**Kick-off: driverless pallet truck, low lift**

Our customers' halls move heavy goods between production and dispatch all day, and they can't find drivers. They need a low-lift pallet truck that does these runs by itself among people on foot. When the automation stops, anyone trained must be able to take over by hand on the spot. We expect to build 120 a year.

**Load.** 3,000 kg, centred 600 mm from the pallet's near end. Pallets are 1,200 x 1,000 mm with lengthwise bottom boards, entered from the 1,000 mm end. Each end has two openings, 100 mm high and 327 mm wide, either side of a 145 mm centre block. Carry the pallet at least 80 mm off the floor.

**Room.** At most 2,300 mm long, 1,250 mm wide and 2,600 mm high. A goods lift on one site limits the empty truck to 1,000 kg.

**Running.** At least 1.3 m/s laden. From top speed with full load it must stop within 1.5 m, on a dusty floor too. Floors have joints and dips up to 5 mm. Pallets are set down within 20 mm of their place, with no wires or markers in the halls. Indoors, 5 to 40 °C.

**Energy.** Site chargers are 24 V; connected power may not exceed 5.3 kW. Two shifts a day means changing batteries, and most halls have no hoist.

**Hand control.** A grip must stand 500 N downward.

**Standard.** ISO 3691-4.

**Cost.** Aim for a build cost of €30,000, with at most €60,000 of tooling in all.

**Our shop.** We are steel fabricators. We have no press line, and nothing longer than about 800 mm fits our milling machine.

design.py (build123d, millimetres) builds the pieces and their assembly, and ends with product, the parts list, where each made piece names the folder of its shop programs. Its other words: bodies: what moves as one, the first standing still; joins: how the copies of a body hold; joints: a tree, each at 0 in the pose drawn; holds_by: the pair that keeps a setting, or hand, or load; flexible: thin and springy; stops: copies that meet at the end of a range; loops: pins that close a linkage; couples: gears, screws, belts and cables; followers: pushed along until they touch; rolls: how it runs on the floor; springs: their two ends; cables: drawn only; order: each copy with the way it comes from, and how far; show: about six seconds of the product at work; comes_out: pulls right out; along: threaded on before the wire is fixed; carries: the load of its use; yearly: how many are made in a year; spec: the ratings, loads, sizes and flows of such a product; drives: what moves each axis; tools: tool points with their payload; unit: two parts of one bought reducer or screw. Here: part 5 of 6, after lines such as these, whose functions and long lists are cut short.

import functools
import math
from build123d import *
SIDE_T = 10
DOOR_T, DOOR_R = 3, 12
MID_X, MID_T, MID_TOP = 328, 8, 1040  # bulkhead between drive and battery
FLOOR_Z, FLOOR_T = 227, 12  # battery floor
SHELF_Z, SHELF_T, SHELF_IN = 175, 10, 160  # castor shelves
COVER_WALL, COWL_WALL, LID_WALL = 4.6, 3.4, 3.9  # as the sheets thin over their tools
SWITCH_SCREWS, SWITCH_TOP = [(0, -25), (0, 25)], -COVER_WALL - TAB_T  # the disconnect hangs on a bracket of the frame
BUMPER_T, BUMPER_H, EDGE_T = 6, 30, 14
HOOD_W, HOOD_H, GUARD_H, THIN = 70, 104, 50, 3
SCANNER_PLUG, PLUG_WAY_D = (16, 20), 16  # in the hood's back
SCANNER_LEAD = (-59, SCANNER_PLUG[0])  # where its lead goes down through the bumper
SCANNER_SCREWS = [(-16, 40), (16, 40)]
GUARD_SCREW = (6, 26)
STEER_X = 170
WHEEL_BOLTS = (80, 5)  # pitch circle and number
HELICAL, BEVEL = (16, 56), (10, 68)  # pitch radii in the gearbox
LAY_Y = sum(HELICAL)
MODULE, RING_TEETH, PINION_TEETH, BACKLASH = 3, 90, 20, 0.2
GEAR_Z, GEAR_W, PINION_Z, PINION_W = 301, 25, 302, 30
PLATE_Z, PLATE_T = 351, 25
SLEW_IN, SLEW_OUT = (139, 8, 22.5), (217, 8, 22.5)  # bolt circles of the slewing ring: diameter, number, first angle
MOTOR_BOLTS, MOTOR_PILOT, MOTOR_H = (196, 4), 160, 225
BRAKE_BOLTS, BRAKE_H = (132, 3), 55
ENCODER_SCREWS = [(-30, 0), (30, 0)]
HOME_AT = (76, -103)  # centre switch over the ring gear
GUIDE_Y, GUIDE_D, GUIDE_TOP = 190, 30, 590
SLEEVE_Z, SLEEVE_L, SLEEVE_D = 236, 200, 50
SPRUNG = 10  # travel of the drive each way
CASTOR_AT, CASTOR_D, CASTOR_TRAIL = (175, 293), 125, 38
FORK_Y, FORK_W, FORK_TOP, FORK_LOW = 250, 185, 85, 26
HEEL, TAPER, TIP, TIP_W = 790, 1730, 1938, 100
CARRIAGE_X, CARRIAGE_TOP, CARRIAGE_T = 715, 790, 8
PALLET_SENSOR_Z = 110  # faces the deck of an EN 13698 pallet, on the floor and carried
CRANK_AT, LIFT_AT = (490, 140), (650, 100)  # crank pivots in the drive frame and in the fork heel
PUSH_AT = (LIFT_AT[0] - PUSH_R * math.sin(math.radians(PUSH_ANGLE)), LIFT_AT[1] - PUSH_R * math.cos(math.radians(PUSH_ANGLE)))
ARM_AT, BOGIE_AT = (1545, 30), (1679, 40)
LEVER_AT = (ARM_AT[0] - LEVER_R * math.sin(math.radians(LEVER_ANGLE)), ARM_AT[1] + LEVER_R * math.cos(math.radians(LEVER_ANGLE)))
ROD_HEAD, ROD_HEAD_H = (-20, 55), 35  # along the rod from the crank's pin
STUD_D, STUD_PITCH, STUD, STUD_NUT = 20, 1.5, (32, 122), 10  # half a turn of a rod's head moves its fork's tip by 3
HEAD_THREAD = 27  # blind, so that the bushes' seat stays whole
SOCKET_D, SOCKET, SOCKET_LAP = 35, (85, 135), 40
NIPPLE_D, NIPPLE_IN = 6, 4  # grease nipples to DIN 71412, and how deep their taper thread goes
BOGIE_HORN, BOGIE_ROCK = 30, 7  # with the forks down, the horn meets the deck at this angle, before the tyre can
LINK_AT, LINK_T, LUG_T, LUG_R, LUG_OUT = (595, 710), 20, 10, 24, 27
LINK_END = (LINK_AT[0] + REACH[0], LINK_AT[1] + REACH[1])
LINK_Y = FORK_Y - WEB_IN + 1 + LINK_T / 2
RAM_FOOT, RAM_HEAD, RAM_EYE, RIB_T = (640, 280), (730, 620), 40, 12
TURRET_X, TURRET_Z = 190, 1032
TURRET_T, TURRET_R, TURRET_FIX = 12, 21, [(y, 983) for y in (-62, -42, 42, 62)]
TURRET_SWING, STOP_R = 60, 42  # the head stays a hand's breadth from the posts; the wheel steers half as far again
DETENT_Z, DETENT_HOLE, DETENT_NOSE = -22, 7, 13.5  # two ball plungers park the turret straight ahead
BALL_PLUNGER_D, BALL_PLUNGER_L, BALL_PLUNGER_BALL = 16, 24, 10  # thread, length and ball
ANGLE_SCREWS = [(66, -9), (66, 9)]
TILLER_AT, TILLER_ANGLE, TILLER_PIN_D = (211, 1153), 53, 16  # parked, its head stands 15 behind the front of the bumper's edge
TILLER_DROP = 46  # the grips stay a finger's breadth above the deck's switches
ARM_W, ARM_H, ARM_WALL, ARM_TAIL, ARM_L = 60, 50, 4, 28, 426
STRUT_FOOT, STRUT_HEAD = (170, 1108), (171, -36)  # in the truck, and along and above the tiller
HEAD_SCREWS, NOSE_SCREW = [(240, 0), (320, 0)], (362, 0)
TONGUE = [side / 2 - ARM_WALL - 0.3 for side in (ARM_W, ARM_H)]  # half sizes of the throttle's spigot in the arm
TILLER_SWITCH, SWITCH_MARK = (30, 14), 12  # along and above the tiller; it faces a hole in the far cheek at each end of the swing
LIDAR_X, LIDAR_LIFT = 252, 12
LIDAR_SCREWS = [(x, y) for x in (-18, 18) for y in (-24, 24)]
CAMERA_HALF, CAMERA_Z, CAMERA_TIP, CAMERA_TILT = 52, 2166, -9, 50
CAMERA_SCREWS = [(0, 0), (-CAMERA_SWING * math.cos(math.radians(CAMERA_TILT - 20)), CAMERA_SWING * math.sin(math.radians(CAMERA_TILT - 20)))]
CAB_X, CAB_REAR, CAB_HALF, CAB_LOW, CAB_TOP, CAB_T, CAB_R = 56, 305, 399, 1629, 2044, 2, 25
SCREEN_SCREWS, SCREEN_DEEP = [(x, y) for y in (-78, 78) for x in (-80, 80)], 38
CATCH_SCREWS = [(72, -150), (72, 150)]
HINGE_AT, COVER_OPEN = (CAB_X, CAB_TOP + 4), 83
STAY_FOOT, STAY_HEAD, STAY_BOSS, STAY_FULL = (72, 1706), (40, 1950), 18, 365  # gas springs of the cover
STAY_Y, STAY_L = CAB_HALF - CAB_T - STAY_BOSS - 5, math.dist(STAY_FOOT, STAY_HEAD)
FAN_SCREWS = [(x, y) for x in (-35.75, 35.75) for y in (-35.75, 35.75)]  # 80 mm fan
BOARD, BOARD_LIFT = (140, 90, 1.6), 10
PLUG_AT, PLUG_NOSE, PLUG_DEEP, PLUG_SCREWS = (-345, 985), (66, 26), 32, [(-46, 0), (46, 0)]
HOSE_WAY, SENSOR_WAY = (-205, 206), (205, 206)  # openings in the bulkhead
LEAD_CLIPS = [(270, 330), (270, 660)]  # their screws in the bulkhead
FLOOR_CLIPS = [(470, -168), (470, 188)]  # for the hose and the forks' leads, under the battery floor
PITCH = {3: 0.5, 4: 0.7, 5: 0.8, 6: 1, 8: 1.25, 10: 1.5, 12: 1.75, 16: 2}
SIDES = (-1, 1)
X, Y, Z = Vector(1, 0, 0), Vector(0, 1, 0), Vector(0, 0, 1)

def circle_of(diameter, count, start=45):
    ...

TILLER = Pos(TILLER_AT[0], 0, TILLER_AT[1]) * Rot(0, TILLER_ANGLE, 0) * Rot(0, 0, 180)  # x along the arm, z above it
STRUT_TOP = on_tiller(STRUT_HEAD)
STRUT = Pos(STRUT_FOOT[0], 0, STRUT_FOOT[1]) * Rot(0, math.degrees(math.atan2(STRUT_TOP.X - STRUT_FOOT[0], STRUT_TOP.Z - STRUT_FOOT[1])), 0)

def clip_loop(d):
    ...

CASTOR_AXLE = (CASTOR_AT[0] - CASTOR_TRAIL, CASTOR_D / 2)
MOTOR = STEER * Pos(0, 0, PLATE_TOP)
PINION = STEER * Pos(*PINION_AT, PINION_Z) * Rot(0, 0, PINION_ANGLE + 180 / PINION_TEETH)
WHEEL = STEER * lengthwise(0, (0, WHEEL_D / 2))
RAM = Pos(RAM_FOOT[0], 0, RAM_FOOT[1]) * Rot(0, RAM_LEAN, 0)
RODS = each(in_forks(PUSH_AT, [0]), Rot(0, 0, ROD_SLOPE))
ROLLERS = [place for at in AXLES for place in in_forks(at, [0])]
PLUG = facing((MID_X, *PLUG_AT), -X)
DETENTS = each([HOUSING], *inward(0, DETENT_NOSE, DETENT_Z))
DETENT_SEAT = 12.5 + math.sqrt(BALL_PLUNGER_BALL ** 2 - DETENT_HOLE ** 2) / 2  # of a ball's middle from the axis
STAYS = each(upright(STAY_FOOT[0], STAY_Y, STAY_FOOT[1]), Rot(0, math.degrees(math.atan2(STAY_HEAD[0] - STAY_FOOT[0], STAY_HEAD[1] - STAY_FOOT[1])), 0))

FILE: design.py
# ================================================================ product
def n(piece, first, last=None):
    """Copies 1 to first of a piece, or first to last."""
    return [f"{piece}-{k}" for k in (range(first, last + 1) if last else range(1, first + 1))]


def one(*pieces):
    return [f"{piece}-1" for piece in pieces]


def made(material, finish, *pieces):
    return {piece: {"folder": piece.lower().replace(" ", "_"), "material": material, "finish": finish} for piece in pieces}


def tapped(material, finish, piece, threads):
    return {piece: {**made(material, finish, piece)[piece], "threads": threads}}


def standard(name, *pieces):
    return {piece: {"bought": name} for piece in pieces}


def unit(name, material, finish, grams, threads=()):
    return {"bought": name, "material": material, "finish": finish, "grams": grams, **({"threads": list(threads)} if threads else {})}


def thread(d, z0, z1, at=((0, 0),), on=Plane.XY, male=False, pitch=None):
    ends = lambda p, z: [round(v, 3) for v in on.from_local_coords((p[0], p[1], z))]
    return [{"male": male, "d": d, "pitch": pitch or PITCH[d], "from": ends(p, z0), "to": ends(p, z1)} for p in at]


def join(how, first, *others):
    return [[first, other, how] for other in others]


def pairs(how, firsts, seconds):
    """Joins the copies of the first list, in even shares, to those of the second."""
    return [[a, seconds[k * len(seconds) // len(firsts)], how] for k, a in enumerate(firsts)]


def vec(v):
    return [round(c, 4) for c in v]


def hinge(name, on, moves, at, axis=Y, **more):
    return {"name": name, "type": "hinge", "on": on, "moves": moves, "at": vec(at), "axis": vec(axis), **more}


def at_y(point, y=0):
    return point[0], y, point[1]


def loop(a, b, at):
    return {"between": [a, b], "at": vec(at), "axis": vec(Y)}


def put(what, way=None, travel=60, **more):
    what = [what] if isinstance(what, str) else what
    return {"put": what, **({"from": vec(way), "travel": travel} if way is not None else {}), **more}


def in_turn(what, way, travel=60):
    return [put(copy, way, travel) for copy in what]


def from_sides(what, travel=60, way=Y):
    """The first half from the viewer's side, the second from the far side."""
    return [put(what[:len(what) // 2], -way, travel), put(what[len(what) // 2:], way, travel)]


def group(name, *steps):
    return {"group": name, "steps": list(steps)}


def nutted(copy, nuts, side, way, travel=60):
    """A sheet gets its clinch nuts on the press, and then goes in."""
    return [group(copy.lower(), put(copy), put(nuts, side, 10)), put("@" + copy.lower(), way, travel)]


def axis_of(place, axis=Z):
    return (place * Pos(axis)).position - place.position


def lifting(ram, swing):
    """The floor keeps the bogies level."""
    return {"move": {"lift": ram, "near bogie": -swing, "far bogie": -swing}, "seconds": 0.3, "steady": True}


def cable(d, colour, *way):
    """Along corners that are rounded to 3.4 diameters; a body's name says on what the corners after it lie."""
    body, corners = "frame", []
    for item in way:
        body, corners = (item, corners) if isinstance(item, str) else (body, [*corners, (body, Vector(item))])
    ways = [(b - a).normalized() for (_, a), (_, b) in zip(corners, corners[1:])]
    through = [(*corners[0], ways[0])]
    for (body, at), m, k in zip(corners[1:], ways, ways[1:]):
        leg = 3.4 * d * math.tan(math.radians(m.get_angle(k)) / 2)
        through += [(body, at - m * leg, m), (body, at + k * leg, k)] if leg > 1 else [(body, at, (m + k).normalized())]
    return {"d": d, "finish": f"{colour} rubber", "through": [[body, vec(at), vec(heading)] for body, at, heading in [*through, (*corners[-1], ways[-1])]]}


def harness(u, v):
    """The forks' four leads, each u and v off the middle: through the clip under the battery floor, the bulkhead's bush and the two clips above it."""
    way, high = SENSOR_WAY
    along, above = clip_loop(12)
    (x, y), (clips, low), (_, top) = FLOOR_CLIPS[1], *LEAD_CLIPS
    under = [(x + k, y + along + u, FLOOR_Z - above + v) for k in (24, -24)] + [(MID_X + k, way + u, high + v) for k in (40, -40)]
    return under + [(MID_X - above + v, clips - along + u, z) for z in (low - 24, top + 24)]


def scanner_lead(place):
    """Out of the hood's back, and down through the bumper."""
    return [(place * Pos(x, SCANNER_LEAD[1], z)).position for x, z in ((-HOOD_W / 2 - THIN, SCANNER_PLUG[1]), (SCANNER_LEAD[0], SCANNER_PLUG[1]), (SCANNER_LEAD[0], 3 - BUMPER_H))]


def cover_lead(d, colour, start, lane, loop_at, *way):
    """From the cabinet's cover up to its hinge, and on through a hanging loop."""
    aside = math.copysign(40, loop_at - lane)
    return cable(d, colour, "cabinet cover", start, (62, *start[1:]), (52, lane, 2018), (84, lane + aside, 2018), "frame", (100, loop_at, 1915), *way)


BLUE, GREY, LIGHT, BROWN, BLACK = "#4a4f9c paint", "#585858 paint", "#777777 plastic", "#5a4a42 paint", "#181818 plastic"
RED, ROD_RED, ORANGE, ZINC, WHITE = "#e01414 plastic", "#b02828 paint", "#d9700f plastic", "zinc steel", "#e4e4e4 plastic"
S235, S355, DC01, ALLOY = "mild steel S235", "structural steel S355", "steel DC01", "alloy steel 42CrMo4"
GEARBOX = "helical-bevel wheel gearbox 23.8:1, oil filled, with taper roller bearings and lip seal"
TRACTION = "AC traction motor 24 V 2.5 kW 2,800 rpm"
STEERING = "servo motor 24 V 400 W with two-channel absolute safety encoder and planetary reducer 50:1"
SLEWING = "four-point ball slewing ring 115 x 240 x 30, sealed"
SPRING_BRAKE = "spring-applied brake 24 V 30 W 14 N m"  # 2.7 kN at the tyre: the grip of the empty truck
CASTOR = "heavy swivel castor 125 x 50, polyurethane on iron, 600 kg"
DRIVE_WHEEL = "polyurethane drive wheel 250 x 80"
ROLLER = "polyurethane load roller 80 x 68"
CYLINDER = "single-acting hydraulic cylinder 63/40, stroke 110, 250 bar, with bushed eyes and two end switches 24 V"  # the upper switch stops the ram 5 short of its end
PACK = "hydraulic power unit 24 V 2.2 kW"  # gear pump, check valve, relief valve at 130 bar, lowering solenoid, flow control and a tank of 1.5 l
PRESSURE = "single-acting plunger cylinder 10, stroke 28, 250 bar"
SPHERICAL = "spherical plain bearing GE 40, 40 x 62 x 28, PTFE-lined, sealed"
DETENT = "spring ball plunger M16 x 24, 70 to 140 N, with thread lock"
CELLS = "lead-acid traction battery 24 V 270 Ah in steel tray"
GAS = "gas spring with eyes 6/15, stroke 60, length 185, 350 N"
STAY = "gas spring with eyes 6/15, stroke 150, length 365, 150 N"
SLAM = "flush slam latch 114 x 32"
ISOLATOR = "emergency disconnect switch 24 V 400 A"
SCANNING = "safety laser scanner 24 V 5 W, 270 degrees"
THROTTLE = "tiller throttle unit 24 V with butterflies and belly switch, CAN"
DOME = "3D lidar 24 V 7 W, 360 degrees, Ethernet"
DEPTH = "3D obstacle camera 24 V 6 W, Ethernet"
BUTT = "stainless butt hinge 84 x 58"
TOUCH = "touchscreen 10 inch 24 V 8 W"
LIT_KEY = "lit anti-vandal push button 19 mm 24 V"
STOP_UNIT = "emergency stop button 22 mm, two break contacts"
SELECTOR = "selector switch 22 mm, auto and manual"
RESET = "push button 22 mm, reset"
AERIAL = "dual-band wireless antenna"
SPOT = "LED floor warning lamp 24 V 6 W"
FILTER = "fan filter 80 x 80, IP54, grille with G4 mat"
LIFT_STAGES = [(0, 0), (30.2, 12.7), (59.1, 26), (87, 40.8), (105.2, 52.3)]  # travel of the ram, and swing of the wheel arms
LIFT_STROKE, ARM_SWING = LIFT_STAGES[-1]  # raises the forks by STROKE
CATCH_OUT, PLUG_OUT = -15 * 360, PLUG_DEEP + MID_T
NEAR_FAR = ((1, "near", -1), (2, "far", 1))
ALONG_TILLER, ABOVE_TILLER, ALONG_ROD = axis_of(TILLER, X), axis_of(TILLER), axis_of(RODS[0], X)

product = {
    "name": "Autonomous low-lift pallet truck, 3,000 kg",
    "yearly": 120,
    "pieces": {
        **made(S235, BLUE, "Door side", "Blind side", "Mid bulkhead", "Rear bulkhead", "Battery floor", "Cross tube", "Foot rib", "Front rail", "Lid ledge",
               "Battery guide", "Switch bracket", "Cover tab", "Wheel hatch", "Hatch foot", "Door", "Door hook"),
        **made(S235, GREY, "Link lug", "Rear cover", "Rear post", "Bumper plate", "Bumper rim", "Bumper rail", "Scanner hood", "Scanner guard", "Guide sleeve",
               "Guide bracket", "Turret bracket", "Cowl stay", "Tip guard", "Lead guard", "Carriage cap", "Carriage rib", "Head rib", "Pallet stop", "Battery clamp", "Grip stub",
               "Tiller boss", "Strut lug", "Post", "Crossbeam", "Cabinet rail", "Post foot", "Post cap", "Cabinet hanger", "Stay boss", "Lidar box", "Lidar trough", "Camera cheek", "Deck plate",
               "Battery gate"),
        **made(S355, GREY, "Near web", "Far web", "Fork deck", "Fork tip", "Torque tube", "Crank journal", "Crank cheek", "Pivot boss", "Crank block", "Arm cheek", "Bogie plate",
               "Upper link", "Pin collar", "Arm boss"),
        **made(S355, BLUE, "Castor shelf"),
        **made(S355, ROD_RED, "Push rod", "Rod eye"),
        **made(DC01, GREY, "Cabinet shell", "Cabinet side", "Mounting plate", "Cover catch", "Cabinet front", "Front top", "Front bottom", "Lamp bracket", "Cabinet lip"),
        **made(ALLOY, "steel", "Heel pin", "Pivot pin", "Crank pin", "Rod pin", "Trunnion", "Roller axle", "Link pin", "Ram pin", "Guide post", "Tiller pin", "Ring gear", "Pinion"),
        **made(S235, ZINC, "Turret ring"),
        **made(S235, BROWN, "Clevis cap"),
        **made("steel C45", "blackened steel", "Turret housing", "Turret shaft"),
        **made("cast steel", BROWN, "Clevis"),
        **made("spring steel", "blackened steel", "Drive spring"),
        **made("aluminium 6061-T6", "aluminium", "Controller plate", "Lidar plate"),
        **made("ABS", "#4a4f9c plastic", "Front cover"),
        **made("ABS", "#585858 plastic", "Cowl"),
        **made("ABS", LIGHT, "Battery lid", "Near shell", "Far shell"),
        **made("ABS", BLACK, "Front panel"),
        **made("HDPE", BLACK, "Battery rail"),
        **made("PA12", LIGHT, "Near grip", "Far grip"),
        **made("rubber", "#54588c rubber", "Deck mat"),
        **made("FR4", "green", "Relay board"),
        **tapped(S235, GREY, "Drive plate", thread(12, 0, PLATE_T, [HOME_AT], pitch=1)),
        **tapped(S235, GREY, "Carriage plate", thread(18, HEEL - CARRIAGE_T, HEEL, [(0, PALLET_SENSOR_Z)], Plane.YZ, pitch=1)),
        **tapped(S235, GREY, "Tiller arm", thread(8, -ARM_W / 2, ARM_WALL - ARM_W / 2, [TILLER_SWITCH[::-1]], Plane.YZ, pitch=1)),
        **tapped(S355, ROD_RED, "Rod head", thread(STUD_D, ROD_HEAD[1], ROD_HEAD[1] - HEAD_THREAD, on=Plane.YZ, pitch=STUD_PITCH)),
        **tapped(S355, ROD_RED, "Rod socket", thread(STUD_D, (SOCKET[0] - SOCKET[1]) / 2, (SOCKET[1] - SOCKET[0]) / 2, pitch=STUD_PITCH)),

        "Door latch": unit(SLAM, "zinc", WHITE, 140, thread(5, DOOR_T - SIDE_T - 8, DOOR_T - SIDE_T + 2)),
        "Latch bracket": unit("mounting stirrup for a flush latch", "steel", ZINC, 20),
        "Latch bolt": unit(SLAM, "zinc", ZINC, 10),
        "Door pad": unit("rubber buffer 20 x 7", "rubber", "black rubber", 3),
        "Disconnect": unit(ISOLATOR, "bakelite", BLACK, 560, thread(5, SWITCH_TOP, SWITCH_TOP - 12, SWITCH_SCREWS) + thread(8, -COVER_WALL - 1, SWITCH_TOP - 12)),
        "Disconnect knob": unit("screw-on mushroom knob 58, M8 stem", "PA6", RED, 60, thread(8, -COVER_WALL - 1, -COVER_WALL - 13, male=True)),
        "Charge gauge": unit("battery charge gauge 24 V, 22 mm", "PC", "#4a3f38 plastic", 40, thread(22, 0, -18, male=True, pitch=1)),
        "Key switch": unit("key switch 22 mm 24 V with key", "PA6", "#303030 plastic", 70, thread(22, 0, -18, male=True, pitch=1)),
        "Bumper edge": unit("rubber safety edge 30 x 14 with contact strip, self-adhesive", "rubber", "#545454 rubber", 1100),
        **{piece: unit(f"rubber-lined P-clip {d}", "steel", ZINC, grams) for piece, d, grams in (("Cable clip", 12, 8), ("Lead clip", 12, 8), ("Hose clip", 15, 9), ("Power clip", 30, 18))},
        "Pressure barrel": unit(PRESSURE, "steel", ZINC, 760, thread(10, 0, -20)),
        "Pressure plunger": unit(PRESSURE, "steel", "chrome", 92),
        "Scanner": unit(SCANNING, "aluminium", "#8a8a8a paint", 260, thread(4, -32, -22, SCANNER_SCREWS, Plane.YZ) + [t for s in SIDES for t in thread(4, s * 32, s * 22, [GUARD_SCREW], Plane.XZ)]),
        "Scanner head": unit(SCANNING, "PC", "#383838 plastic", 60),
        "Slewing outer ring": unit(SLEWING, "steel", "steel", 3900),
        "Slewing inner ring": unit(SLEWING, "steel", "steel", 2800),
        "Steering servo": unit(STEERING, "aluminium", "black paint", 3900),
        "Steering shaft": unit(STEERING, "steel", "steel", 170, thread(6, 0.5, 18)),
        "Pinion key": unit("parallel key DIN 6885 A 6 x 6 x 22", "steel", "steel", 6),
        "Pinion washer": unit("large washer DIN 440, 6.4 x 24 x 2", "steel", ZINC, 7),
        "Centre switch": unit("inductive sensor M12 24 V", "brass", "nickel", 35, thread(12, 0, 62, male=True, pitch=1)),
        "Centre switch nut": unit("sensor nut M12 x 1", "brass", "nickel", 4, thread(12, 0, 4, pitch=1)),
        "Gearbox": unit(GEARBOX, "cast iron", "black paint", 15500, thread(8, GEAR_Z, GEAR_Z - 9, circle_of(*SLEW_IN))),
        "Gearbox input": unit(GEARBOX, "steel", "steel", 470),
        "Gearbox layshaft": unit(GEARBOX, "steel", "steel", 2000),
        "Gearbox output": unit(GEARBOX, "steel", "steel", 4600, thread(12, 6, -13.8, circle_of(*WHEEL_BOLTS, 90))),
        "Wheel centre": unit(DRIVE_WHEEL, "cast iron", "black paint", 6400),
        "Wheel tyre": unit(DRIVE_WHEEL, "TPU", ORANGE, 1400),
        "Traction stator": unit(TRACTION, "aluminium", "aluminium", 17000, thread(6, MOTOR_H, MOTOR_H - 14, circle_of(*BRAKE_BOLTS, 90))),
        "Traction rotor": unit(TRACTION, "steel", "steel", 8500),
        "Motor key": unit("parallel key DIN6885 A 6 x 6 x 28, steel C45", "steel C45", "steel", 7.55),
        "Brake key": unit("parallel key DIN6885 A 6 x 6 x 20, steel C45", "steel C45", "steel", 5.29),
        "Brake circlip": {**unit("shaft circlip DIN 471 20 x 1.2, groove 19 x 1.3", "spring steel", "blackened steel", 1.3), "flexible": True},
        "Brake": unit(SPRING_BRAKE, "steel", ZINC, 4300, thread(4, BRAKE_H, BRAKE_H - 10, ENCODER_SCREWS)),
        "Brake disc": unit(SPRING_BRAKE, "steel", "steel", 500),
        "Motor encoder": unit("two-channel magnetic safety encoder 1,024 pulses 24 V, two outputs", "aluminium", "black paint", 90),
        "Castor plate": unit(CASTOR, "steel", ZINC, 1500),
        "Castor fork": unit(CASTOR, "steel", ZINC, 1500),
        "Castor wheel": unit(CASTOR, "TPU", ORANGE, 1900),
        "Tip photocell": unit("photocell 24 V, diffuse, 0.5 m", "PC", "#4a4646 plastic", 30),
        "Pallet sensor": unit("pallet photocell M18 24 V, diffuse with background suppression, 0 to 100 mm", "brass", "nickel", 60, thread(18, 0, 50, male=True, pitch=1)),
        "Pallet sensor nut": unit("sensor nut M18 x 1", "brass", "nickel", 8, thread(18, 0, 4, pitch=1)),
        "Roller core": unit(ROLLER, "steel", "steel", 520),
        "Roller tyre": unit(ROLLER, "TPU", ORANGE, 210),
        "Roller shim": unit("shim ring DIN 988 20 x 28 x 1", "steel", "steel", 2),
        "Cylinder barrel": unit(CYLINDER, "steel", "black paint", 3900),
        "Cylinder ram": unit(CYLINDER, "steel", "chrome", 4200),
        "Crank bush": unit(SPHERICAL, "steel", "steel", 160),
        "Crank ball": unit(SPHERICAL, "steel", "chrome", 160),
        "Rod stud": unit("threaded stud M20 x 1.5 x 90, 10.9", "steel", ZINC, 200, thread(STUD_D, *STUD, male=True, pitch=STUD_PITCH)),
        "Rod nut": unit("thin nut ISO 8675 M20 x 1.5", "steel", ZINC, 37, thread(STUD_D, 0, STUD_NUT, pitch=STUD_PITCH)),
        "Pump block": unit(PACK, "aluminium", "aluminium", 3600),
        "Pump motor": unit(PACK, "steel", "black paint", 8500),
        "Oil tank": unit(PACK, "HDPE", WHITE, 1600),
        "Battery tray": unit(CELLS, "steel", "#303030 paint", 33000),
        "Battery cells": unit(CELLS, "PP", "#606468 plastic", 190000),
        "Battery plug": unit("battery plug 24 V 350 A, keyed, two poles, with handle", "PC", RED, 380),
        "Battery socket": unit("panel socket for a battery plug 24 V 350 A, keyed, two poles", "PC", RED, 400),
        "Traction inverter": unit("AC traction inverter 24 V 250 A, CAN, with quick-stop ramp, low-side coil drivers and two-channel safe torque off", "aluminium", BLACK, 1700),
        "Servo driver": unit("servo driver 24 V 50 A, CAN, with its own logic supply and two-channel safe torque off", "aluminium", BLACK, 600),
        "Input module": unit("safety input module 24 V 3 W, twelve M12 and four M8 sockets, encoder inputs, CANopen Safety", "PA6", "yellow plastic", 350),
        "Contactor": unit("DC contactor 24 V 150 A", "bakelite", BLACK, 640),
        "Main contactor": unit("DC contactor 24 V 400 A with auxiliary break contact", "bakelite", BLACK, 1300),
        "Branch fuses": unit("fuse holder with strip fuses 24 V 150 A and 50 A", "bakelite", BLACK, 240),
        "Stop terminals": unit("distribution block 24 V 8 A, ten keyed plugs, two separate rails", "PA6", "yellow plastic", 120),
        "Detent body": unit(DETENT, "steel", "blackened steel", 24, thread(BALL_PLUNGER_D, 0, -BALL_PLUNGER_L, male=True)),
        "Detent ball": unit(DETENT, "steel", "chrome", 4),
        "Main fuse": unit("fuse holder with strip fuse 24 V 300 A", "bakelite", BLACK, 180),
        "Magnet collar": unit("set collar 25 with magnetic pole ring", "steel", "blackened steel", 140, thread(5, -25, -12.5, [(0, 6)], Plane.YZ)),
        "Angle sensor": unit("two-channel magnetic angle sensor 24 V", "PA6", BLACK, 60, thread(4, -TURRET_T, -TURRET_T - 12, ANGLE_SCREWS)),
        "Gas spring rod": unit(GAS, "steel", "chrome", 30),
        "Gas spring tube": unit(GAS, "steel", "black paint", 70),
        "Stay rod": unit(STAY, "steel", "chrome", 48),
        "Stay tube": unit(STAY, "steel", "black paint", 105),
        "Stay screw": unit("shoulder screw 6 x 10, M5, ISO 7379, 12.9", "steel", "blackened steel", 6, thread(5, 0, -9.5, male=True)),
        "Sounder": unit("panel sounder 22 mm 24 V 1 W, 90 dB", "PA6", BLACK, 30, thread(22, 0, -18, male=True, pitch=1)),
        "Key pad": unit("key pad 24 V with two rockers, lift and lower, and a horn key", "PA6", BLACK, 45),
        "Throttle unit": unit(THROTTLE, "PA6", "#8c8c8c plastic", 380, [t for s in SIDES for t in thread(4, s * TONGUE[0], s * 15, [NOSE_SCREW], Plane.XZ)]),
        "Belly button": unit(THROTTLE, "PA6", RED, 50),
        "Butterfly": unit(THROTTLE, "PA6", "#303030 plastic", 25),
        "Lidar standoff": unit("hexagon standoff M4 x 12, male and female", "steel", ZINC, 4, thread(4, 0, -6, male=True) + thread(4, LIDAR_LIFT, LIDAR_LIFT - 7)),
        "Lidar": unit(DOME, "aluminium", "#c8c8c8 paint", 230, thread(3, 0, 7, LIDAR_SCREWS)),
        "Lidar dome": unit(DOME, "PC", "#1010c0 plastic", 35),
        "Camera": unit(DEPTH, "aluminium", "#0a80c0 paint", 200),
        "Camera back": unit(DEPTH, "aluminium", "#484848 paint", 220, [t for s in SIDES for t in thread(4, s * (CAMERA_HALF - THIN), s * 41, CAMERA_SCREWS, Plane.XZ)]),
        "Fixed leaf": unit(BUTT, "stainless steel 304", "stainless steel", 55),
        "Cover leaf": unit(BUTT, "stainless steel 304", "stainless steel", 50),
        "Touchscreen": unit(TOUCH, "PC", "#505050 plastic", 900, thread(4, -SCREEN_DEEP, 10 - SCREEN_DEEP, SCREEN_SCREWS)),
        "Screen clamp": unit("panel clamp for a touchscreen", "steel", ZINC, 14),
        "Screen gasket": unit(TOUCH, "rubber", "#0c0c0c rubber", 60),
        "Screen glass": unit(TOUCH, "glass", "#f0f0ee plastic", 190),
        "Panel key": unit(LIT_KEY, "stainless steel 304", WHITE, 30, thread(19, 0, -18, male=True, pitch=1)),
        "Key face": unit(LIT_KEY, "PC", "#44485c plastic", 1),
        "Stop button": unit(STOP_UNIT, "PA6", WHITE, 45, thread(22, 0, -18, male=True, pitch=1)),
        "Stop head": unit(STOP_UNIT, "PA6", RED, 20),
        "Mode selector": unit(SELECTOR, "PA6", WHITE, 40, thread(22, 0, -18, male=True, pitch=1)),
        "Selector knob": unit(SELECTOR, "PA6", "#303030 plastic", 6),
        "Reset button": unit(RESET, "PA6", WHITE, 35, thread(22, 0, -18, male=True, pitch=1)),
        "Reset cap": unit(RESET, "PC", "#d0d0d0 plastic", 6),
        "Deck nut": unit("panel nut M22 x 1", "brass", "nickel", 7, thread(22, 0, 4, pitch=1)),
        "Button nut": unit("panel nut M22 x 1", "brass", "nickel", 7, thread(22, 0, 4, pitch=1)),
        "Key nut": unit("panel nut M19 x 1", "brass", "nickel", 4, thread(19, 0, 3, pitch=1)),
        "Antenna base": unit(AERIAL, "brass", WHITE, 20, thread(10, 0, -14, male=True, pitch=1)),
        "Antenna": unit(AERIAL, "TPU", "#484848 plastic", 20),
        "Antenna nut": unit("panel nut M10 x 1", "brass", "nickel", 2, thread(10, 0, 3, pitch=1)),
        "Warning lamp": unit(SPOT, "aluminium", "#262626 paint", 260, [t for s in SIDES for t in thread(5, s * 27, s * 17, on=Plane.XZ)]),
        "Lamp lens": unit(SPOT, "PC", "#d03030 plastic", 10),
        "Navigation computer": unit("fanless navigation computer 24 V 35 W, CAN and Ethernet", "aluminium", "#303030 paint", 2100),
        "DIN rail": unit("top-hat rail TH 35 x 7.5, 430 long", "steel", ZINC, 150),
        "Safety controller": unit("safety controller 24 V 6 W for DIN rail, two-channel, with speed monitor and off-delayed outputs", "PC", "yellow plastic", 550),
        "Ethernet switch": unit("Ethernet switch 24 V 4 W, 8 ports, for DIN rail", "aluminium", "#405060 paint", 400),
        "Wireless client": unit("wireless client 24 V 5 W for DIN rail", "aluminium", "#405060 paint", 380),
        "DC converter": unit("DC/DC converter 24 V to 24 V 240 W with remote-on input and common minus, for DIN rail", "aluminium", "aluminium", 800),
        "Board standoff": unit("hexagon standoff M3 x 10, male and female", "brass", "nickel", 2, thread(3, 0, -6, male=True) + thread(3, BOARD_LIFT, BOARD_LIFT - 7)),
        "Fan": unit("fan 80 x 25, 24 V 2 W", "PBT-GF30", BLACK, 80, thread(4, 0, 25, FAN_SCREWS)),
        "Filter grille": unit(FILTER, "ABS", BLACK, 22),
        "Filter mat": unit(FILTER, "foam", WHITE, 1),
        "Cabinet seal": unit("self-adhesive EPDM sponge gasket 8 x 6, closed frame 790 x 407", "foam", "black rubber", 18),
        "Grease nipple": unit("grease nipple DIN 71412 A, M6 x 1, taper thread", "steel", ZINC, 3, thread(NIPPLE_D, 0, -NIPPLE_IN, male=True)),
        "Post washer": unit("thick washer DIN 6340, 13 x 35 x 5, hardened", "steel", "blackened steel", 33),
        "Trunk bush": unit("barbed cable bush 26 x 22 x 16", "PA6", BLACK, 3),
        "Floor bush": unit("barbed cable bush 24 x 21 x 4", "PA6", BLACK, 0.9),
        "Lead bush": unit("split barbed strain relief bushing, hole 18, round cord 6", "PA6", BLACK, 2.5),
        "Lamp bush": unit("split barbed strain relief bushing with seal, IP65, hole 12, round cord 4", "PA6", BLACK, 0.9),
        "Panel tape": unit("double-sided acrylic foam tape 18 x 270 x 2.5", "foam", BLACK, 4),
        "Skirt tape": unit("reclosable fastener strip 10 x 280 x 5.7, self-adhesive", "foam", BLACK, 5),
        "Control fuses": unit("fuse block 24 V with blade fuses of 15 A and 5 A, a key rail and a minus stud", "PA6", BLACK, 110),
        "Head sleeve": unit("knurled compression limiter 4.3 x 6 x 3", "steel", ZINC, 0.3),
        "Tiller switch": unit("inductive safety switch M8 24 V, flush, with thread lock", "stainless steel 304", "stainless steel", 8, thread(8, 0, 16, male=True, pitch=1)),
        **{piece: unit(f"wrapped PTFE-lined dry bush ISO 3547, {size}", "steel", "bronze", grams) for piece, size, grams in (
            ("Guide bush", "30 x 34 x 30", 46), ("Bogie bush", "20 x 23 x 10", 8), ("Link bush", "22 x 25 x 20", 17), ("Tiller bush", "16 x 18 x 15", 6))},
        **{piece: unit("bronze bush ISO 4379, 25 x 28 x 40, with grease grooves", "phosphor bronze", "bronze", 44) for piece in ("Pivot bush", "Rod bush")},  # 25 MPa at 3,000 kg
        **{piece: unit(f"spring pin ISO 8752 5 x {long}", "spring steel", "blackened steel", 4) for piece, long in (
            ("Pivot lock", 40), ("Rod lock", 40), ("Trunnion lock", 36), ("Axle lock", 36), ("Link lock", 36), ("Ram lock", 40), ("Grip lock", 30))},
        **{piece: unit(f"hardened dowel pin {size}, steel, ISO 8734", "steel", "steel", grams) for piece, size, grams in (
            ("Rest pin", "8 m6 x 100", 39), ("Stop pin", "10 m6 x 32", 19), ("Stop finger", "10 m6 x 36", 22))},
        **standard("BEARING 6204", "Roller inner ring", "Roller outer ring"),
        **standard("BEARING 6205", "Turret inner ring", "Turret outer ring"),
        **standard("ISO2338 6x20", "Strut foot pin"), **standard("ISO2338 6x16", "Strut head pin"),
        **standard("CLINCH M3", "Board nut"), **standard("CLINCH M4", "Fixed leaf nut", "Cover leaf nut", "Lamp bracket nut", "Plate nut", "Lidar nut", "Filter nut"),
        **standard("CLINCH M5", "Hood nut", "Cheek nut", "Catch nut"), **standard("CLINCH M6", "Hanger nut"),
        **standard("ISO4032 M5", "Clip nut"),
        **standard("ISO4026 M5x12", "Collar screw"), **standard("ISO10642 M5x12", "Switch screw"), **standard("ISO10642 M5x16", "Battery rail screw"),
        **standard("ISO10642 M6x16", "Cover screw"), **standard("ISO10642 M6x20", "Housing screw"), **standard("ISO10642 M12x35", "Block screw"),
        **standard("ISO7380 M4x6", "Fixed leaf screw", "Cover leaf screw", "Lamp bracket screw", "Computer screw", "Rail screw"),
        **standard("ISO7380 M4x8", "Lidar plate screw", "Head screw"), **standard("ISO7380 M4x10", "Camera screw", "Scanner screw", "Guard screw", "Screen screw"),
        **standard("ISO7380 M4x16", "Nose screw", "Filter screw"), **standard("ISO7380 M4x20", "Fan screw"), **standard("ISO7380 M4x25", "Photocell screw"),
        **standard("ISO7380 M5x8", "Cheek screw", "Catch screw", "Lead clip screw"), **standard("ISO7380 M5x10", "Cowl screw", "Lamp screw", "Latch screw"),
        **standard("ISO7380 M5x12", "Clip screw", "Hood screw", "Disconnect screw"),
        **standard("ISO7380 M6x10", "Hanger screw", "Power clip screw"), **standard("ISO7380 M6x12", "Cap screw"), **standard("ISO7380 M6x20", "Bumper screw"),
        **standard("ISO4762 M3x6", "Board screw"), **standard("ISO4762 M3x8", "Lidar screw"),
        **standard("ISO4762 M4x12", "Encoder screw"), **standard("ISO4762 M4x20", "Angle sensor screw"), **standard("ISO4762 M5x12", "Cowl stay screw"),
        **standard("ISO4762 M6x16", "Pinion screw", "Unit screw", "Plug screw"),
        **standard("ISO4762 M6x25", "Servo screw"), **standard("ISO4762 M6x30", "Brake screw"),
        **standard("ISO4762 M6x12", "Clamp screw"), **standard("ISO4762 M8x20", "Controller plate screw", "Turret screw", "Bracket screw", "Pump screw", "Hatch screw"),
        **standard("ISO4762 M8x35", "Outer ring screw"), **standard("ISO4762 M8x40", "Clevis screw"), **standard("ISO4762 M8x50", "Inner ring screw"),
        **standard("ISO4762 M10x16", "Foot screw"), **standard("ISO4762 M10x20", "Castor screw"), **standard("ISO4762 M10x25", "Pressure screw"), **standard("ISO4762 M10x30", "Motor screw"),
        **standard("ISO4762 M12x30", "Post screw", "Wheel screw"),
    },
    "bodies": {
        "frame": one("Mid bulkhead"),
        "drive": one("Drive plate", "Slewing outer ring", "Steering servo", "Centre switch", "Centre switch nut", "Traction stator", "Brake", "Motor encoder")
        + n("Guide sleeve", 2) + n("Guide bush", 4) + n("Pressure plunger", 2) + n("Outer ring screw", 8) + n("Servo screw", 4) + n("Motor screw", 4) + n("Brake screw", 3) + n("Encoder screw", 2),
        "pinion": one("Pinion", "Pinion key", "Steering shaft", "Pinion washer", "Pinion screw"),
        "swivel": one("Slewing inner ring", "Ring gear", "Gearbox") + n("Inner ring screw", 8),
        "rotor": one("Traction rotor", "Motor key", "Brake key", "Brake disc", "Brake circlip", "Gearbox input"),
        "layshaft": one("Gearbox layshaft"),
        "wheel": one("Gearbox output", "Wheel centre", "Wheel tyre") + n("Wheel screw", 5),
        "crank": one("Torque tube") + n("Crank cheek", 4) + n("Pivot bush", 4) + n("Pin collar", 9, 10)
        + [c for piece in ("Crank journal", "Crank ball", "Pivot boss", "Grease nipple", "Crank pin", "Rod lock") for c in n(piece, 2)],
        "forks": one("Carriage plate", "Carriage cap", "Pallet stop", "Pallet sensor", "Pallet sensor nut") + n("Photocell screw", 4) + n("Link lug", 5, 6)
        + n("Pivot lock", 4) + n("Link pin", 3, 4) + n("Link lock", 3, 4) + ["Ram pin-2", "Ram lock-2"] + n("Pin collar", 4, 8)
        + [c for piece in ("Near web", "Far web", "Fork deck", "Lead guard", "Fork tip", "Tip guard", "Tip photocell", "Carriage rib", "Head rib", "Pin collar", "Heel pin", "Pivot pin") for c in n(piece, 2)],
        "cylinder": one("Cylinder barrel"),
        "ram": one("Cylinder ram"),
        "battery plug": one("Battery plug"),
        **{body: members for k, side, _ in NEAR_FAR for body, members in {
            f"{side} castor": [f"Castor fork-{k}"],
            f"{side} castor wheel": [f"Castor wheel-{k}"],
            f"{side} link": [f"Upper link-{k}", f"Link bush-{k}", f"Link bush-{k + 2}"],
            f"{side} detent": [f"Detent ball-{k}"],
            f"{side} rod": [f"{piece}-{k}" for piece in ("Push rod", "Rod eye", "Rod socket", "Rod stud", "Rod head")] + n("Rod nut", 2 * k - 1, 2 * k)
            + n("Rod bush", 2 * k - 1, 2 * k) + n("Rod bush", 2 * k + 3, 2 * k + 4) + [f"Grease nipple-{k + 4}", f"Grease nipple-{k + 6}"],
            f"{side} arm": [f"Arm boss-{k}", f"Grease nipple-{k + 2}", f"Rod pin-{k}", f"Rod lock-{k + 2}"] + n("Pivot bush", 2 * k + 3, 2 * k + 4)
            + [c for piece in ("Arm cheek", "Trunnion", "Trunnion lock") for c in n(piece, 2 * k - 1, 2 * k)],
            f"{side} bogie": n("Bogie plate", 2 * k - 1, 2 * k) + n("Bogie bush", 2 * k - 1, 2 * k) + [f"Roller axle-{r}" for r in (k, k + 2)]
            + [c for r in (k, k + 2) for piece in ("Axle lock", "Roller inner ring", "Roller shim") for c in n(piece, 2 * r - 1, 2 * r)],
        }.items()},
        **{f"roller {r}": [f"Roller core-{r}", f"Roller tyre-{r}"] + n("Roller outer ring", 2 * r - 1, 2 * r) for r in range(1, 5)},
        "turret": one("Turret shaft", "Stop finger", "Magnet collar", "Collar screw", "Turret ring", "Clevis", "Tiller pin", "Rest pin", "Strut foot pin") + n("Turret inner ring", 2) + n("Clevis screw", 4)
        + n("Clevis cap", 2) + n("Cap screw", 2),
        "tiller": one("Tiller arm", "Tiller boss", "Strut head pin", "Near shell", "Far shell", "Near grip", "Far grip", "Key pad", "Throttle unit", "Belly button", "Tiller switch")
        + n("Head sleeve", 6) + n("Head screw", 4) + n("Nose screw", 2) + n("Grip stub", 4) + n("Grip lock", 4) + n("Tiller bush", 2) + n("Strut lug", 2) + n("Butterfly", 2),
        "strut rod": one("Gas spring rod"),
        "strut tube": one("Gas spring tube"),
        "cabinet cover": one("Cabinet front", "Front top", "Front bottom", "Cover catch", "Touchscreen", "Screen gasket", "Screen glass", "Stop button", "Stop head", "Mode selector",
                             "Selector knob", "Reset button", "Reset cap") + ["Cabinet lip-2"] + n("Button nut", 3) + n("Cover leaf", 2) + n("Cover leaf nut", 6) + n("Cover leaf screw", 6)
        + n("Stay boss", 3, 4) + n("Stay screw", 3, 4) + [c for piece in ("Screen clamp", "Screen screw", "Panel key", "Key face", "Key nut") for c in n(piece, 4)],
        **{f"{side} {piece.lower()}": [f"{piece}-{k}"] for k, side, _ in NEAR_FAR for piece in ("Stay rod", "Stay tube", "Catch screw")},
    },
    "joins": [
        # MIG fillet welds in the frame, bumper, drive plate, forks, linkage, tiller and portal; TIG seams and spot welds in the cabinet
        # Screws in tapped metal get medium threadlocker; those in the slewing ring, the wheel and the crank blocks are of class 10.9.
        *join("weld", "Mid bulkhead-1", *one("Door side", "Blind side", "Battery floor", "Switch bracket"), *n("Castor shelf", 2)),
        *join("weld", "Battery floor-1", *n("Battery guide", 2)), *pairs("weld", n("Battery guide", 2), one("Mid bulkhead", "Rear bulkhead")),
        *pairs("rests", n("Battery gate", 2), one("Battery floor")),
        *join("weld", "Rear bulkhead-1", *one("Door side", "Blind side", "Battery floor", "Cross tube"), *n("Foot rib", 2), *n("Link lug", 4)),
        *[j for k, side in ((1, "Door side-1"), (2, "Blind side-1")) for j in join("weld", side, *one("Battery floor", "Front rail", "Rear cover", "Cross tube"),
                                                                                   f"Castor shelf-{k}", f"Rear post-{k}", f"Lid ledge-{k}")],
        *join("weld", "Wheel hatch-1", *n("Hatch foot", 2)),
        *join("weld", "Door-1", "Door hook-1"), *join("glue", "Door-1", *n("Door pad", 4)),
        *join("glue", "Front cover-1", "Deck mat-1", *n("Cover tab", 2)),
        # The dark panel is a trim that stays on the cover. The skirt's tape is two glued halves that peel apart by hand and press together again
        *[j for strip in n("Panel tape", 2) for j in join("glue", strip, *one("Front cover", "Front panel"))], *join("glue", "Skirt tape-1", *one("Front rail", "Front cover")),
        *join("rests", "Battery lid-1", *n("Lid ledge", 2)),
        *join("weld", "Bumper plate-1", "Bumper rim-1", *n("Bumper rail", 2)), *join("glue", "Bumper rim-1", "Bumper edge-1"),
        *join("weld", "Drive plate-1", *n("Guide sleeve", 2)), *[[plunger, "Drive plate-1", "rests"] for plunger in n("Pressure plunger", 2)],
        *[[f"Guide bush-{k + 1}", f"Guide sleeve-{k % 2 + 1}", "press"] for k in range(4)],
        *[j for k, _, _ in NEAR_FAR for web in (f"Near web-{k}", f"Far web-{k}") for j in join("weld", web, f"Fork deck-{k}", f"Fork tip-{k}", "Carriage plate-1")],
        *join("weld", "Carriage plate-1", *one("Carriage cap", "Pallet stop"), *n("Carriage rib", 2), *n("Head rib", 2), *n("Link lug", 5, 6), *n("Fork deck", 2)),
        *pairs("weld", n("Carriage rib", 2), ["Far web-1", "Near web-2"]), *pairs("weld", n("Lead guard", 2), n("Fork deck", 2)),
        *join("weld", "Torque tube-1", *n("Crank journal", 2), *n("Crank cheek", 4)),
        *pairs("weld", n("Crank cheek", 4) + n("Arm cheek", 4), n("Pivot boss", 2) + n("Arm boss", 2)),
        *pairs("weld", n("Rod eye", 2), n("Push rod", 2)), *pairs("weld", n("Rod socket", 2), n("Push rod", 2)),
        *pairs("weld", n("Pin collar", 8), ["Far web-1", "Near web-2", "Foot rib-1", "Head rib-1", "Near web-1", "Far web-2", "Far web-1", "Near web-2"]),
        *pairs("weld", n("Pin collar", 9, 10), n("Crank cheek", 2, 3)),
        *pairs("press", n("Crank bush", 2), n("Crank block", 2)), *pairs("press", n("Pivot bush", 8), n("Pivot boss", 2) + n("Arm boss", 2)),
        *pairs("press", n("Rod bush", 8), n("Rod head", 2) + n("Rod eye", 2)),
        *pairs("press", n("Bogie bush", 4), n("Bogie plate", 4)), *[[f"Link bush-{k + 1}", f"Upper link-{k % 2 + 1}", "press"] for k in range(4)],
        *pairs("press", n("Pivot lock", 4), n("Heel pin", 2) + n("Pivot pin", 2)), *pairs("press", n("Rod lock", 4), n("Crank pin", 2) + n("Rod pin", 2)),
        *pairs("press", n("Trunnion lock", 4), n("Trunnion", 4)), *pairs("press", n("Axle lock", 8), n("Roller axle", 4)), *pairs("press", n("Link lock", 4), n("Link pin", 4)), *pairs("press", n("Ram lock", 2), n("Ram pin", 2)),
        *pairs("press", n("Roller outer ring", 8), n("Roller core", 4)),

        *join("press", "Turret housing-1", *n("Turret outer ring", 2)), *join("press", "Turret shaft-1", *n("Turret inner ring", 2)),
        *join("press", "Turret housing-1", *n("Stop pin", 2)), *join("press", "Turret shaft-1", "Stop finger-1"),
        *join("press", "Clevis-1", *one("Rest pin", "Strut foot pin")),
        *join("weld", "Tiller arm-1", "Tiller boss-1", *n("Strut lug", 2)), *join("press", "Tiller boss-1", *n("Tiller bush", 2)), *join("press", "Strut head pin-1", *n("Strut lug", 2)),
        *join("weld", "Tiller arm-1", *n("Grip stub", 4)), *pairs("press", n("Grip lock", 4), n("Grip stub", 4)), *pairs("press", n("Grip lock", 4), one("Near grip", "Far grip")),
        *join("glue", "Near shell-1", "Key pad-1"),
        *[j for k, _, _ in NEAR_FAR for j in join("weld", f"Post-{k}", *one("Crossbeam", "Cabinet rail"), f"Post foot-{k}", f"Post cap-{k}", f"Cabinet hanger-{k}")],
        *pairs("press", n("Head sleeve", 6), one("Near shell", "Far shell")),
        *pairs("press", n("Trunk bush", 4), one("Door side", "Blind side", "Mid bulkhead", "Mid bulkhead")), *join("press", "Bumper plate-1", *n("Lead bush", 3, 4)),
        *join("weld", "Lidar box-1", *one("Crossbeam", "Lidar trough")),
        *join("weld", "Cabinet shell-1", *n("Cabinet side", 2), "Mounting plate-1"), *pairs("weld", n("Stay boss", 2), n("Cabinet side", 2)),
        *join("weld", "Cabinet lip-1", "Cabinet shell-1", *n("Cabinet side", 2)), *join("glue", "Cabinet lip-1", "Cabinet seal-1"),
        *join("weld", "Cabinet lip-2", *one("Cabinet front", "Front top", "Front bottom")),
        *join("weld", "Cabinet front-1", *one("Front top", "Front bottom"), *n("Stay boss", 3, 4)), *join("weld", "Front bottom-1", "Cover catch-1"),
        *pairs("press", n("Hood nut", 4), n("Scanner hood", 2)), *pairs("press", n("Hanger nut", 4), n("Cabinet hanger", 2)),
        *join("press", "Lidar box-1", *n("Lidar nut", 4), *n("Cheek nut", 4), *n("Lead bush", 2)), *join("press", "Mounting plate-1", *n("Plate nut", 6), *n("Board nut", 4)),
        *join("press", "Cabinet shell-1", *n("Fixed leaf nut", 6), *n("Lamp bracket nut", 2), *n("Catch nut", 2), *n("Filter nut", 4), *n("Floor bush", 2), "Lamp bush-1"),
        *join("press", "Front top-1", *n("Cover leaf nut", 6)), *join("glue", "Warning lamp-1", "Lamp lens-1"),
        *join("snap", "DIN rail-1", *one("Safety controller", "Ethernet switch", "Wireless client", "DC converter")),
    ],
    "joints": [
        # The floor carries the wheel at 0; it rises on a bump and drops in a dip. The springs and its weight press it down with 4.5 kN, and the plungers
        # on the lift's line add 1.7 kN at 3,000 kg. At the relief valve's 130 bar they add 2.0: less in all than the 7.0 kN of the empty drive end, so the castors stay down.
        {"name": "suspension", "type": "slide", "on": "frame", "moves": "drive", "at": [STEER_X, 0, PLATE_Z], "axis": vec(Z), "range": [-SPRUNG, SPRUNG], "holds_by": "load"},
        hinge("steer", "drive", "swivel", (STEER_X, 0, GEAR_Z), Z, range=[-90, 90]),
        hinge("steering pinion", "drive", "pinion", PINION.position, Z),
        hinge("traction", "swivel", "wheel", WHEEL.position),
        hinge("layshaft", "swivel", "layshaft", (STEER_X, LAY_Y, GEAR_Z), Z),
        hinge("traction rotor", "swivel", "rotor", MOTOR.position, Z),
        hinge("crank", "frame", "crank", at_y(CRANK_AT)),
        hinge("heel", "crank", "forks", at_y(LIFT_AT)),
        hinge("cylinder foot", "frame", "cylinder", at_y(RAM_FOOT)),
        {"name": "lift", "type": "slide", "on": "cylinder", "moves": "ram", "at": vec(at_y(RAM_FOOT)), "axis": vec(axis_of(RAM)), "range": [0, LIFT_STROKE]},
        *[joint for k, side, s in NEAR_FAR for joint in (
            hinge(f"{side} castor", "frame", f"{side} castor", (CASTOR_AT[0], s * CASTOR_AT[1], SHELF_Z), Z),
            hinge(f"{side} castor wheel", f"{side} castor", f"{side} castor wheel", at_y(CASTOR_AXLE, s * CASTOR_AT[1])),
            hinge(f"{side} link", "frame", f"{side} link", at_y(LINK_AT, s * LINK_Y)),
            hinge(f"{side} rod", "crank", f"{side} rod", at_y(PUSH_AT, s * FORK_Y)),
            hinge(f"{side} arm", "forks", f"{side} arm", at_y(ARM_AT, s * FORK_Y)),
            # The floor turns the bogie back as its arm swings; at any height of the forks it rocks by BOGIE_ROCK to either side of level.
            hinge(f"{side} bogie", f"{side} arm", f"{side} bogie", at_y(BOGIE_AT, s * FORK_Y), range=[-ARM_SWING - BOGIE_ROCK, BOGIE_ROCK], holds_by="load", after={"lift": LIFT_STROKE}),
            *(hinge(f"roller {r}", f"{side} bogie", f"roller {r}", ROLLERS[r - 1].position) for r in (k, k + 2)))],
        {"name": "battery plug", "type": "slide", "on": "frame", "moves": "battery plug", "at": vec(PLUG.position), "axis": vec(X), "range": [0, PLUG_OUT], "comes_out": True},
        hinge("turret", "frame", "turret", (TURRET_X, 0, TURRET_Z), Z, range=[-TURRET_SWING, TURRET_SWING], holds_by=["Detent ball-1", "Turret shaft-1"]),
        *[{"name": f"{side} detent", "type": "slide", "on": "frame", "moves": f"{side} detent", "at": vec(DETENTS[k - 1].position), "axis": vec(Y * s),
           "range": [0, round(DETENT_NOSE + BALL_PLUNGER_BALL / 2 - DETENT_SEAT, 1)]} for k, side, s in NEAR_FAR],
        hinge("tiller", "turret", "tiller", at_y(TILLER_AT), -Y, range=[0, TILLER_DROP]),
        hinge("strut foot", "turret", "strut rod", at_y(STRUT_FOOT)),
        {"name": "strut", "type": "slide", "on": "strut rod", "moves": "strut tube", "at": vec(at_y(STRUT_FOOT)), "axis": vec(axis_of(STRUT)), "range": [-60, 0]},
        hinge("cabinet cover", "frame", "cabinet cover", at_y(HINGE_AT), range=[0, COVER_OPEN], after={f"{side} catch": CATCH_OUT for _, side, _ in NEAR_FAR}),
        *[joint for k, side, s in NEAR_FAR for joint in (
            {"name": f"{side} catch", "type": "screw", "on": "frame", "moves": f"{side} catch screw", "at": [*CATCH_SCREWS[k - 1], CAB_LOW], "axis": vec(Z), "pitch": PITCH[5],
             "range": [CATCH_OUT, 0], "comes_out": True},
            hinge(f"{side} stay foot", "frame", f"{side} stay rod", at_y(STAY_FOOT, s * STAY_Y)),
            {"name": f"{side} stay", "type": "slide", "on": f"{side} stay rod", "moves": f"{side} stay tube", "at": vec(at_y(STAY_FOOT, s * STAY_Y)),
             "axis": vec(axis_of(STAYS[0])), "range": [0, round(STAY_FULL - STAY_L, 1)]})],
    ],
    "stops": [
        *[{"joint": "suspension", "at": s * SPRUNG, "between": one("Drive plate", "Mid bulkhead")} for s in SIDES],
        *[{"joint": "turret", "at": -s * TURRET_SWING, "between": ["Stop finger-1", f"Stop pin-{k}"]} for k, _, s in NEAR_FAR],
        {"joint": "tiller", "at": 0, "between": one("Tiller arm", "Rest pin")},
        {"joint": "tiller", "at": TILLER_DROP, "between": one("Tiller arm", "Clevis")},
        {"joint": "lift", "at": 0, "between": one("Cylinder ram", "Cylinder barrel")},
        {"joint": "battery plug", "at": 0, "between": one("Battery plug", "Battery socket")},
        {"joint": "cabinet cover", "at": 0, "between": one("Cover catch", "Cabinet shell")},
        {"joint": "cabinet cover", "at": COVER_OPEN, "between": one("Stay rod", "Stay tube")},
    ],
    "loops": [
        loop("ram", "forks", at_y(RAM_HEAD)),
        *[loop(f"{side} link", "forks", at_y(LINK_END, s * LINK_Y)) for _, side, s in NEAR_FAR],
        *[loop(f"{side} rod", f"{side} arm", at_y(LEVER_AT, s * FORK_Y)) for _, side, s in NEAR_FAR],
        loop("strut tube", "tiller", STRUT_TOP),
        *[loop(f"{side} stay tube", "cabinet cover", at_y(STAY_HEAD, s * STAY_Y)) for _, side, s in NEAR_FAR],
    ],
    "couples": [
        {"follows": "steering pinion", "drive": "steer", "ratio": -RING_TEETH / PINION_TEETH, "between": one("Pinion", "Ring gear")},
        {"follows": "layshaft", "drive": "traction", "ratio": BEVEL[1] / BEVEL[0], "between": one("Gearbox layshaft", "Gearbox output"), "unit": True},
        {"follows": "traction rotor", "drive": "layshaft", "ratio": -HELICAL[1] / HELICAL[0], "between": one("Gearbox input", "Gearbox layshaft"), "unit": True},
    ],
    "followers": [{"joint": f"{side} detent", "between": [f"Detent ball-{k}", "Turret shaft-1"], "toward": -1} for k, side, _ in NEAR_FAR],
    "springs": [
        *[{"copy": f"Drive spring-{k}", "from": ["drive", [STEER_X, s * GUIDE_Y, SLEEVE_Z + SLEEVE_L]], "to": ["frame", [STEER_X, s * GUIDE_Y, GUIDE_TOP]]} for k, _, s in NEAR_FAR],
        {"copy": "Gas spring rod-1", "from": ["turret", vec(at_y(STRUT_FOOT))], "to": ["tiller", vec(STRUT_TOP)]},
        *[{"copy": f"Stay rod-{k}", "from": ["frame", vec(at_y(STAY_FOOT, s * STAY_Y))], "to": ["cabinet cover", vec(at_y(STAY_HEAD, s * STAY_Y))]} for k, _, s in NEAR_FAR],
    ],
    "rolls": {"along": vec(X), "driven_by": "traction", "wheels": [["traction", "Wheel tyre-1"], *[[f"{side} castor wheel", f"Castor wheel-{k}"] for k, side, _ in NEAR_FAR],
                                                                   *[[f"roller {r}", f"Roller tyre-{r}"] for r in range(1, 5)]]},
    "drives": [
        {"joint": "traction", "by": one("Traction stator", "Traction rotor"), "rated": 195, "peak": 500, "speed": 690, "brake": True, "with": "steer"},
        {"joint": "steer", "by": one("Steering servo", "Steering shaft"), "rated": 255, "peak": 700, "speed": 80},
        {"joint": "lift", "by": one("Cylinder barrel", "Cylinder ram"), "rated": 37400, "peak": 40500, "speed": 35, "brake": True},  # 120 and 130 bar; the check valve holds
    ],
    "tools": [{"on": "Fork deck-1", "at": [HEEL + 600, 0, FORK_TOP], "payload_kg": 3000}],
    "carries": [{"on": n("Fork deck", 2), "newtons": 29430}],
    # Supply rails
    #   Battery, 24 V, 70 mm2: plug and socket 350 A, strip fuse 300 A beside the socket, disconnect 400 A, main contactor 400 A. Neither pole is joined to the frame.
    #   Drive rail, 24 V behind the main contactor: inverter 250 A peak; by a fuse of 150 A the pump contactor, 130 A on 25 mm2; by one of 50 A the servo driver, on 10 mm2.
    #   The inverter takes 120 A at most while the pump runs, so the rail stays within 300 A.
    #   Control rails, 24 V from the live side of the main contactor, back to the minus stud: 15 A up the near post to the DC converter, and 5 A through the key switch
    #   to the key rail, which feeds the input module, the logic of inverter and servo driver, and the converter's remote-on input. With the key off nothing draws current.
    #   Cabinet rail, 24 V 10 A from the DC converter, fused on the relay board: computer, safety controller, switch, wireless client, screen, fan, lamp, stop lines A and B.
    # Loads and their drivers
    #   Traction motor: inverter, three phases. Steering servo and centre switch: servo driver. Pump motor: pump contactor. Sounder and horn: an output of the computer.
    #   The motor's and the servo's safety encoders each go to their driver and to the input module: the safety controller sets the scanners' fields by speed and angle.
    #   Throttle, belly switch, lift and horn keys, tiller angle and switch, charge gauge, end switches, pallet sensor, bumper edge: input module, on CAN.
    #   Driven by hand, the truck brakes when the tiller switch faces a hole, at either end of the tiller's swing, or its lead breaks.
    #   Scanners, three stop buttons, selector, reset and panel keys: safety controller. Lidar and camera: Ethernet switch, with their supply in the same lead.
    # Stop circuit
    #   Each relay breaks a fused line of its own to the stop terminals.
    #   Line A, K1, near post: plus of the main contactor's coil, and the first torque-off input of inverter and servo driver.
    #   Line B, K2, far post: plus of the brake, the pump contactor's coil and the lowering valve, and both second torque-off inputs.
    #   The inverter's drivers switch the minus of these coils, and open with either input. A restart, by itself or after a latched stop by the reset button, restores the lines
    #   only when the relays' break contacts are shut and the input module reads both lines dead and the main contactor open.
    # Cabinet air
    #   The fan blows in through a filter and keeps the sealed cabinet above the room's pressure; the floor's two bushes are packed with putty round their leads.
    "cables": [
        # Battery and drive rail; the thick leads end in ring lugs under rubber boots
        cable(15, "red", (392, 360, 763), (392, 360, 839), (417, 68, 899), (440, -232, 959), "battery plug", (449, -364, 985), (392, -364, 985)),  # battery plus to the plug
        cable(15, "black", (392, -360, 763), (392, -360, 829), (547, -226, 937), (540, -282, 1024), "battery plug", (406, -326, 985), (392, -326, 985)),  # battery minus to the plug
        cable(15, "red", (246, -364, 985), (184, -364, 985), (201, -345, 872), (276, -345, 872)),  # socket to the main fuse
        cable(15, "red", (276, -345, 808), (232, -345, 808), (221, -324, 855), (211, -297, 914), (203, -265, 986), (262, -265, 986)),  # main fuse to the disconnect
        cable(15, "red", (269, -229, 980), (269, -229, 963), (251, -237, 930), (232, -246, 894), (232, -246, 877)),  # disconnect to the main contactor
        cable(15, "red", (232, -198, 877), (232, -198, 915), (263, -172, 930), (302, -136, 943.6), (302, 121, 943.6), (278, 194, 947), (254, 264, 949), (254, 264, 894)),  # main contactor, through the clips, to the inverter
        cable(15, "black", (252, -319, 985), (252, -308, 985), (254, -266, 972), (276, -200, 965), (302, -123, 958.4), (302, 129, 958.4), (263, 184, 956), (254, 228, 922),
              (254, 228, 894)),  # socket, through the clips, to the inverter's minus
        cable(12, "red", (226, -198, 870), (178, -198, 870), (188, -134, 937), (243, -140, 927), (282, -150, 907), (282, -150, 879)),  # main contactor to the branch fuses
        cable(10, "red", (276, -136, 808), (271, -136, 808), (210, -137, 807), (200, -104, 870), (242, -104, 870)),  # 150 A fuse to the pump contactor
        cable(10, "red", (248, -72, 863), (248, -72, 844), (176, -216, 709), (136, -297, 634), (187, -297, 634)),  # pump contactor to the pump motor
        cable(10, "black", (187, -333, 634), (151, -333, 634), (149, -258, 680), (254, 209, 886), (254, 220, 886)),  # pump motor to the inverter's minus
        cable(10, "orange", (254, 246, 786), (254, 246, 758), (228, 99, 716), "drive", (194, -97, 661), (194, -97, 611)),  # motor phase U
        cable(10, "orange", (254, 282, 786), (254, 282, 756), (187, -28, 706), "drive", (170, -97, 680), (170, -97, 611)),  # motor phase V
        cable(10, "orange", (254, 318, 786), (254, 318, 755), (160, -33, 706), "drive", (146, -97, 680), (146, -97, 611)),  # motor phase W
        cable(7, "red", (276, -164, 808), (255, -164, 808), (234, -88, 837), (238, 104, 878), (264, 104, 878)),  # 50 A fuse to the servo driver
        cable(7, "black", (248, 228, 886), (218, 228, 886), (226, 172, 878), (264, 172, 878)),  # inverter's minus to the servo driver
        cable(8, "orange", (264, 150, 802), (229, 150, 802), (243, 128, 725), "drive", (249, 101, 557), (249, 101, 552)),  # servo power and encoder
        # Control rails
        cable(8, "red", (232, -246, 863), (232, -246, 841), (221, -292, 822), (238, -311, 873), (264, -278, 882), (280, -278, 882)),  # main contactor's live side to the control fuses
        cable(8, "black", (252, -326, 978), (252, -326, 971), (250, -311, 914), (251, -302, 882), (280, -302, 882)),  # socket to the minus stud
        cable(4, "red", (280, -278, 861), (259, -278, 861), (172, -241, 691), (147, -287, 690), (186, -313, 802), (263, -359, 1022), (263, -359, 1028)),  # 5 A fuse to the key switch
        cable(4, "red", (280, -302, 861), (257, -302, 861), (161, -251, 689), (148, -224, 706), (206, -313, 892), (271, -359, 1021), (271, -359, 1028)),  # key rail from the key switch
        cable(4, "red", (280, -278, 840), (270, -278, 840), (233, -230, 841), (240, -70, 858), (270, 7, 879), (282, 7, 879)),  # key rail and minus to the input module
        cable(4, "red", (280, -278, 819), (271, -278, 819), (239, -238, 825), (214, 110, 859), (233, 316, 866), (248, 316, 866)),  # key rail to the inverter's logic
        cable(4, "red", (280, -278, 798), (271, -278, 798), (239, -238, 807), (224, 40, 850), (251, 131, 878), (264, 131, 878)),  # key rail to the servo driver's logic
        cable(4, "red", (280, -302, 840), (241, -302, 840), (161, -226, 738), (151, -158, 733), (153, -146, 755), (262.5, -309, 1026), (262.5, -309, 1034)),  # key rail and minus to the charge gauge
        cable(4, "red", (280, -302, 819), (263, -302, 819), (264, -321, 807), (268, -365, 780), (267, -394, 768), (267, -458, 768), (267, -458, 1612), (252, -334, 1612),
              (252, -334, 1660), (150, -296, 1840), (156, -293, 1880), (181, -293, 1880)),  # key rail to the converter's remote-on input
        cable(8, "black", (280, -302, 798), (239, -302, 798), (254, -343, 787), (272, -391, 775), (272, -451, 775), (272, -451, 1604), (259, -326, 1604),
              (259, -326, 1660), (148, -282, 1849), (160, -278, 1880), (181, -278, 1880)),  # 15 A fuse and minus stud to the converter
        # Stop circuit
        cable(4, "yellow", (282, -43, 882), (262, -43, 882), (237, -91, 883), (239, -231, 836), (267, -394, 782), (267, -444, 782), (267, -444, 1612), (258, -334, 1612),
              (258, -334, 1660), (228, -190, 1713), (232, -150, 1713), (259, -150, 1713)),  # stop line A, from K1
        cable(4, "yellow", (282, -43, 861), (267, -43, 861), (242, 236, 805), (242, 322, 788), (267, 395, 782), (267, 444, 782), (267, 444, 1611), (255, 322.5, 1611),
              (255, 322.5, 1660), (226, -90, 1700), (230, -132, 1713), (259, -132, 1713)),  # stop line B, from K2
        cable(7, "yellow", (282, -21, 882), (259, -21, 882), (221, 214, 891), (222, 298, 882), (248, 298, 882)),  # both lines to the inverter's torque-off inputs, and the coils' minus to its drivers
        cable(5, "yellow", (282, -21, 861), (265, -21, 861), (244, 95, 872), (245, 118, 878), (264, 118, 878)),  # both lines to the servo driver's torque-off inputs
        cable(5, "yellow", (282, -21, 840), (262, -21, 840), (262, 29, 853), (282, 29, 853)),  # both lines and the main contactor's mirror contact to the input module
        cable(5, "grey", (282, -43, 819), (266, -43, 819), (251, -88, 788), (278, -222, 768), (278, -222, 790)),  # line A to the main contactor's coil, and its mirror contact
        cable(4, "grey", (282, -21, 819), (264, -21, 819), (273, -69, 775), (286, -88, 772), (286, -88, 790)),  # line B to the pump contactor's coil
        cable(5, "grey", (282, -43, 798), (267, -43, 798), (183, -223, 607), (170, -287, 456), (170, -287, 450)),  # line B to the lowering valve
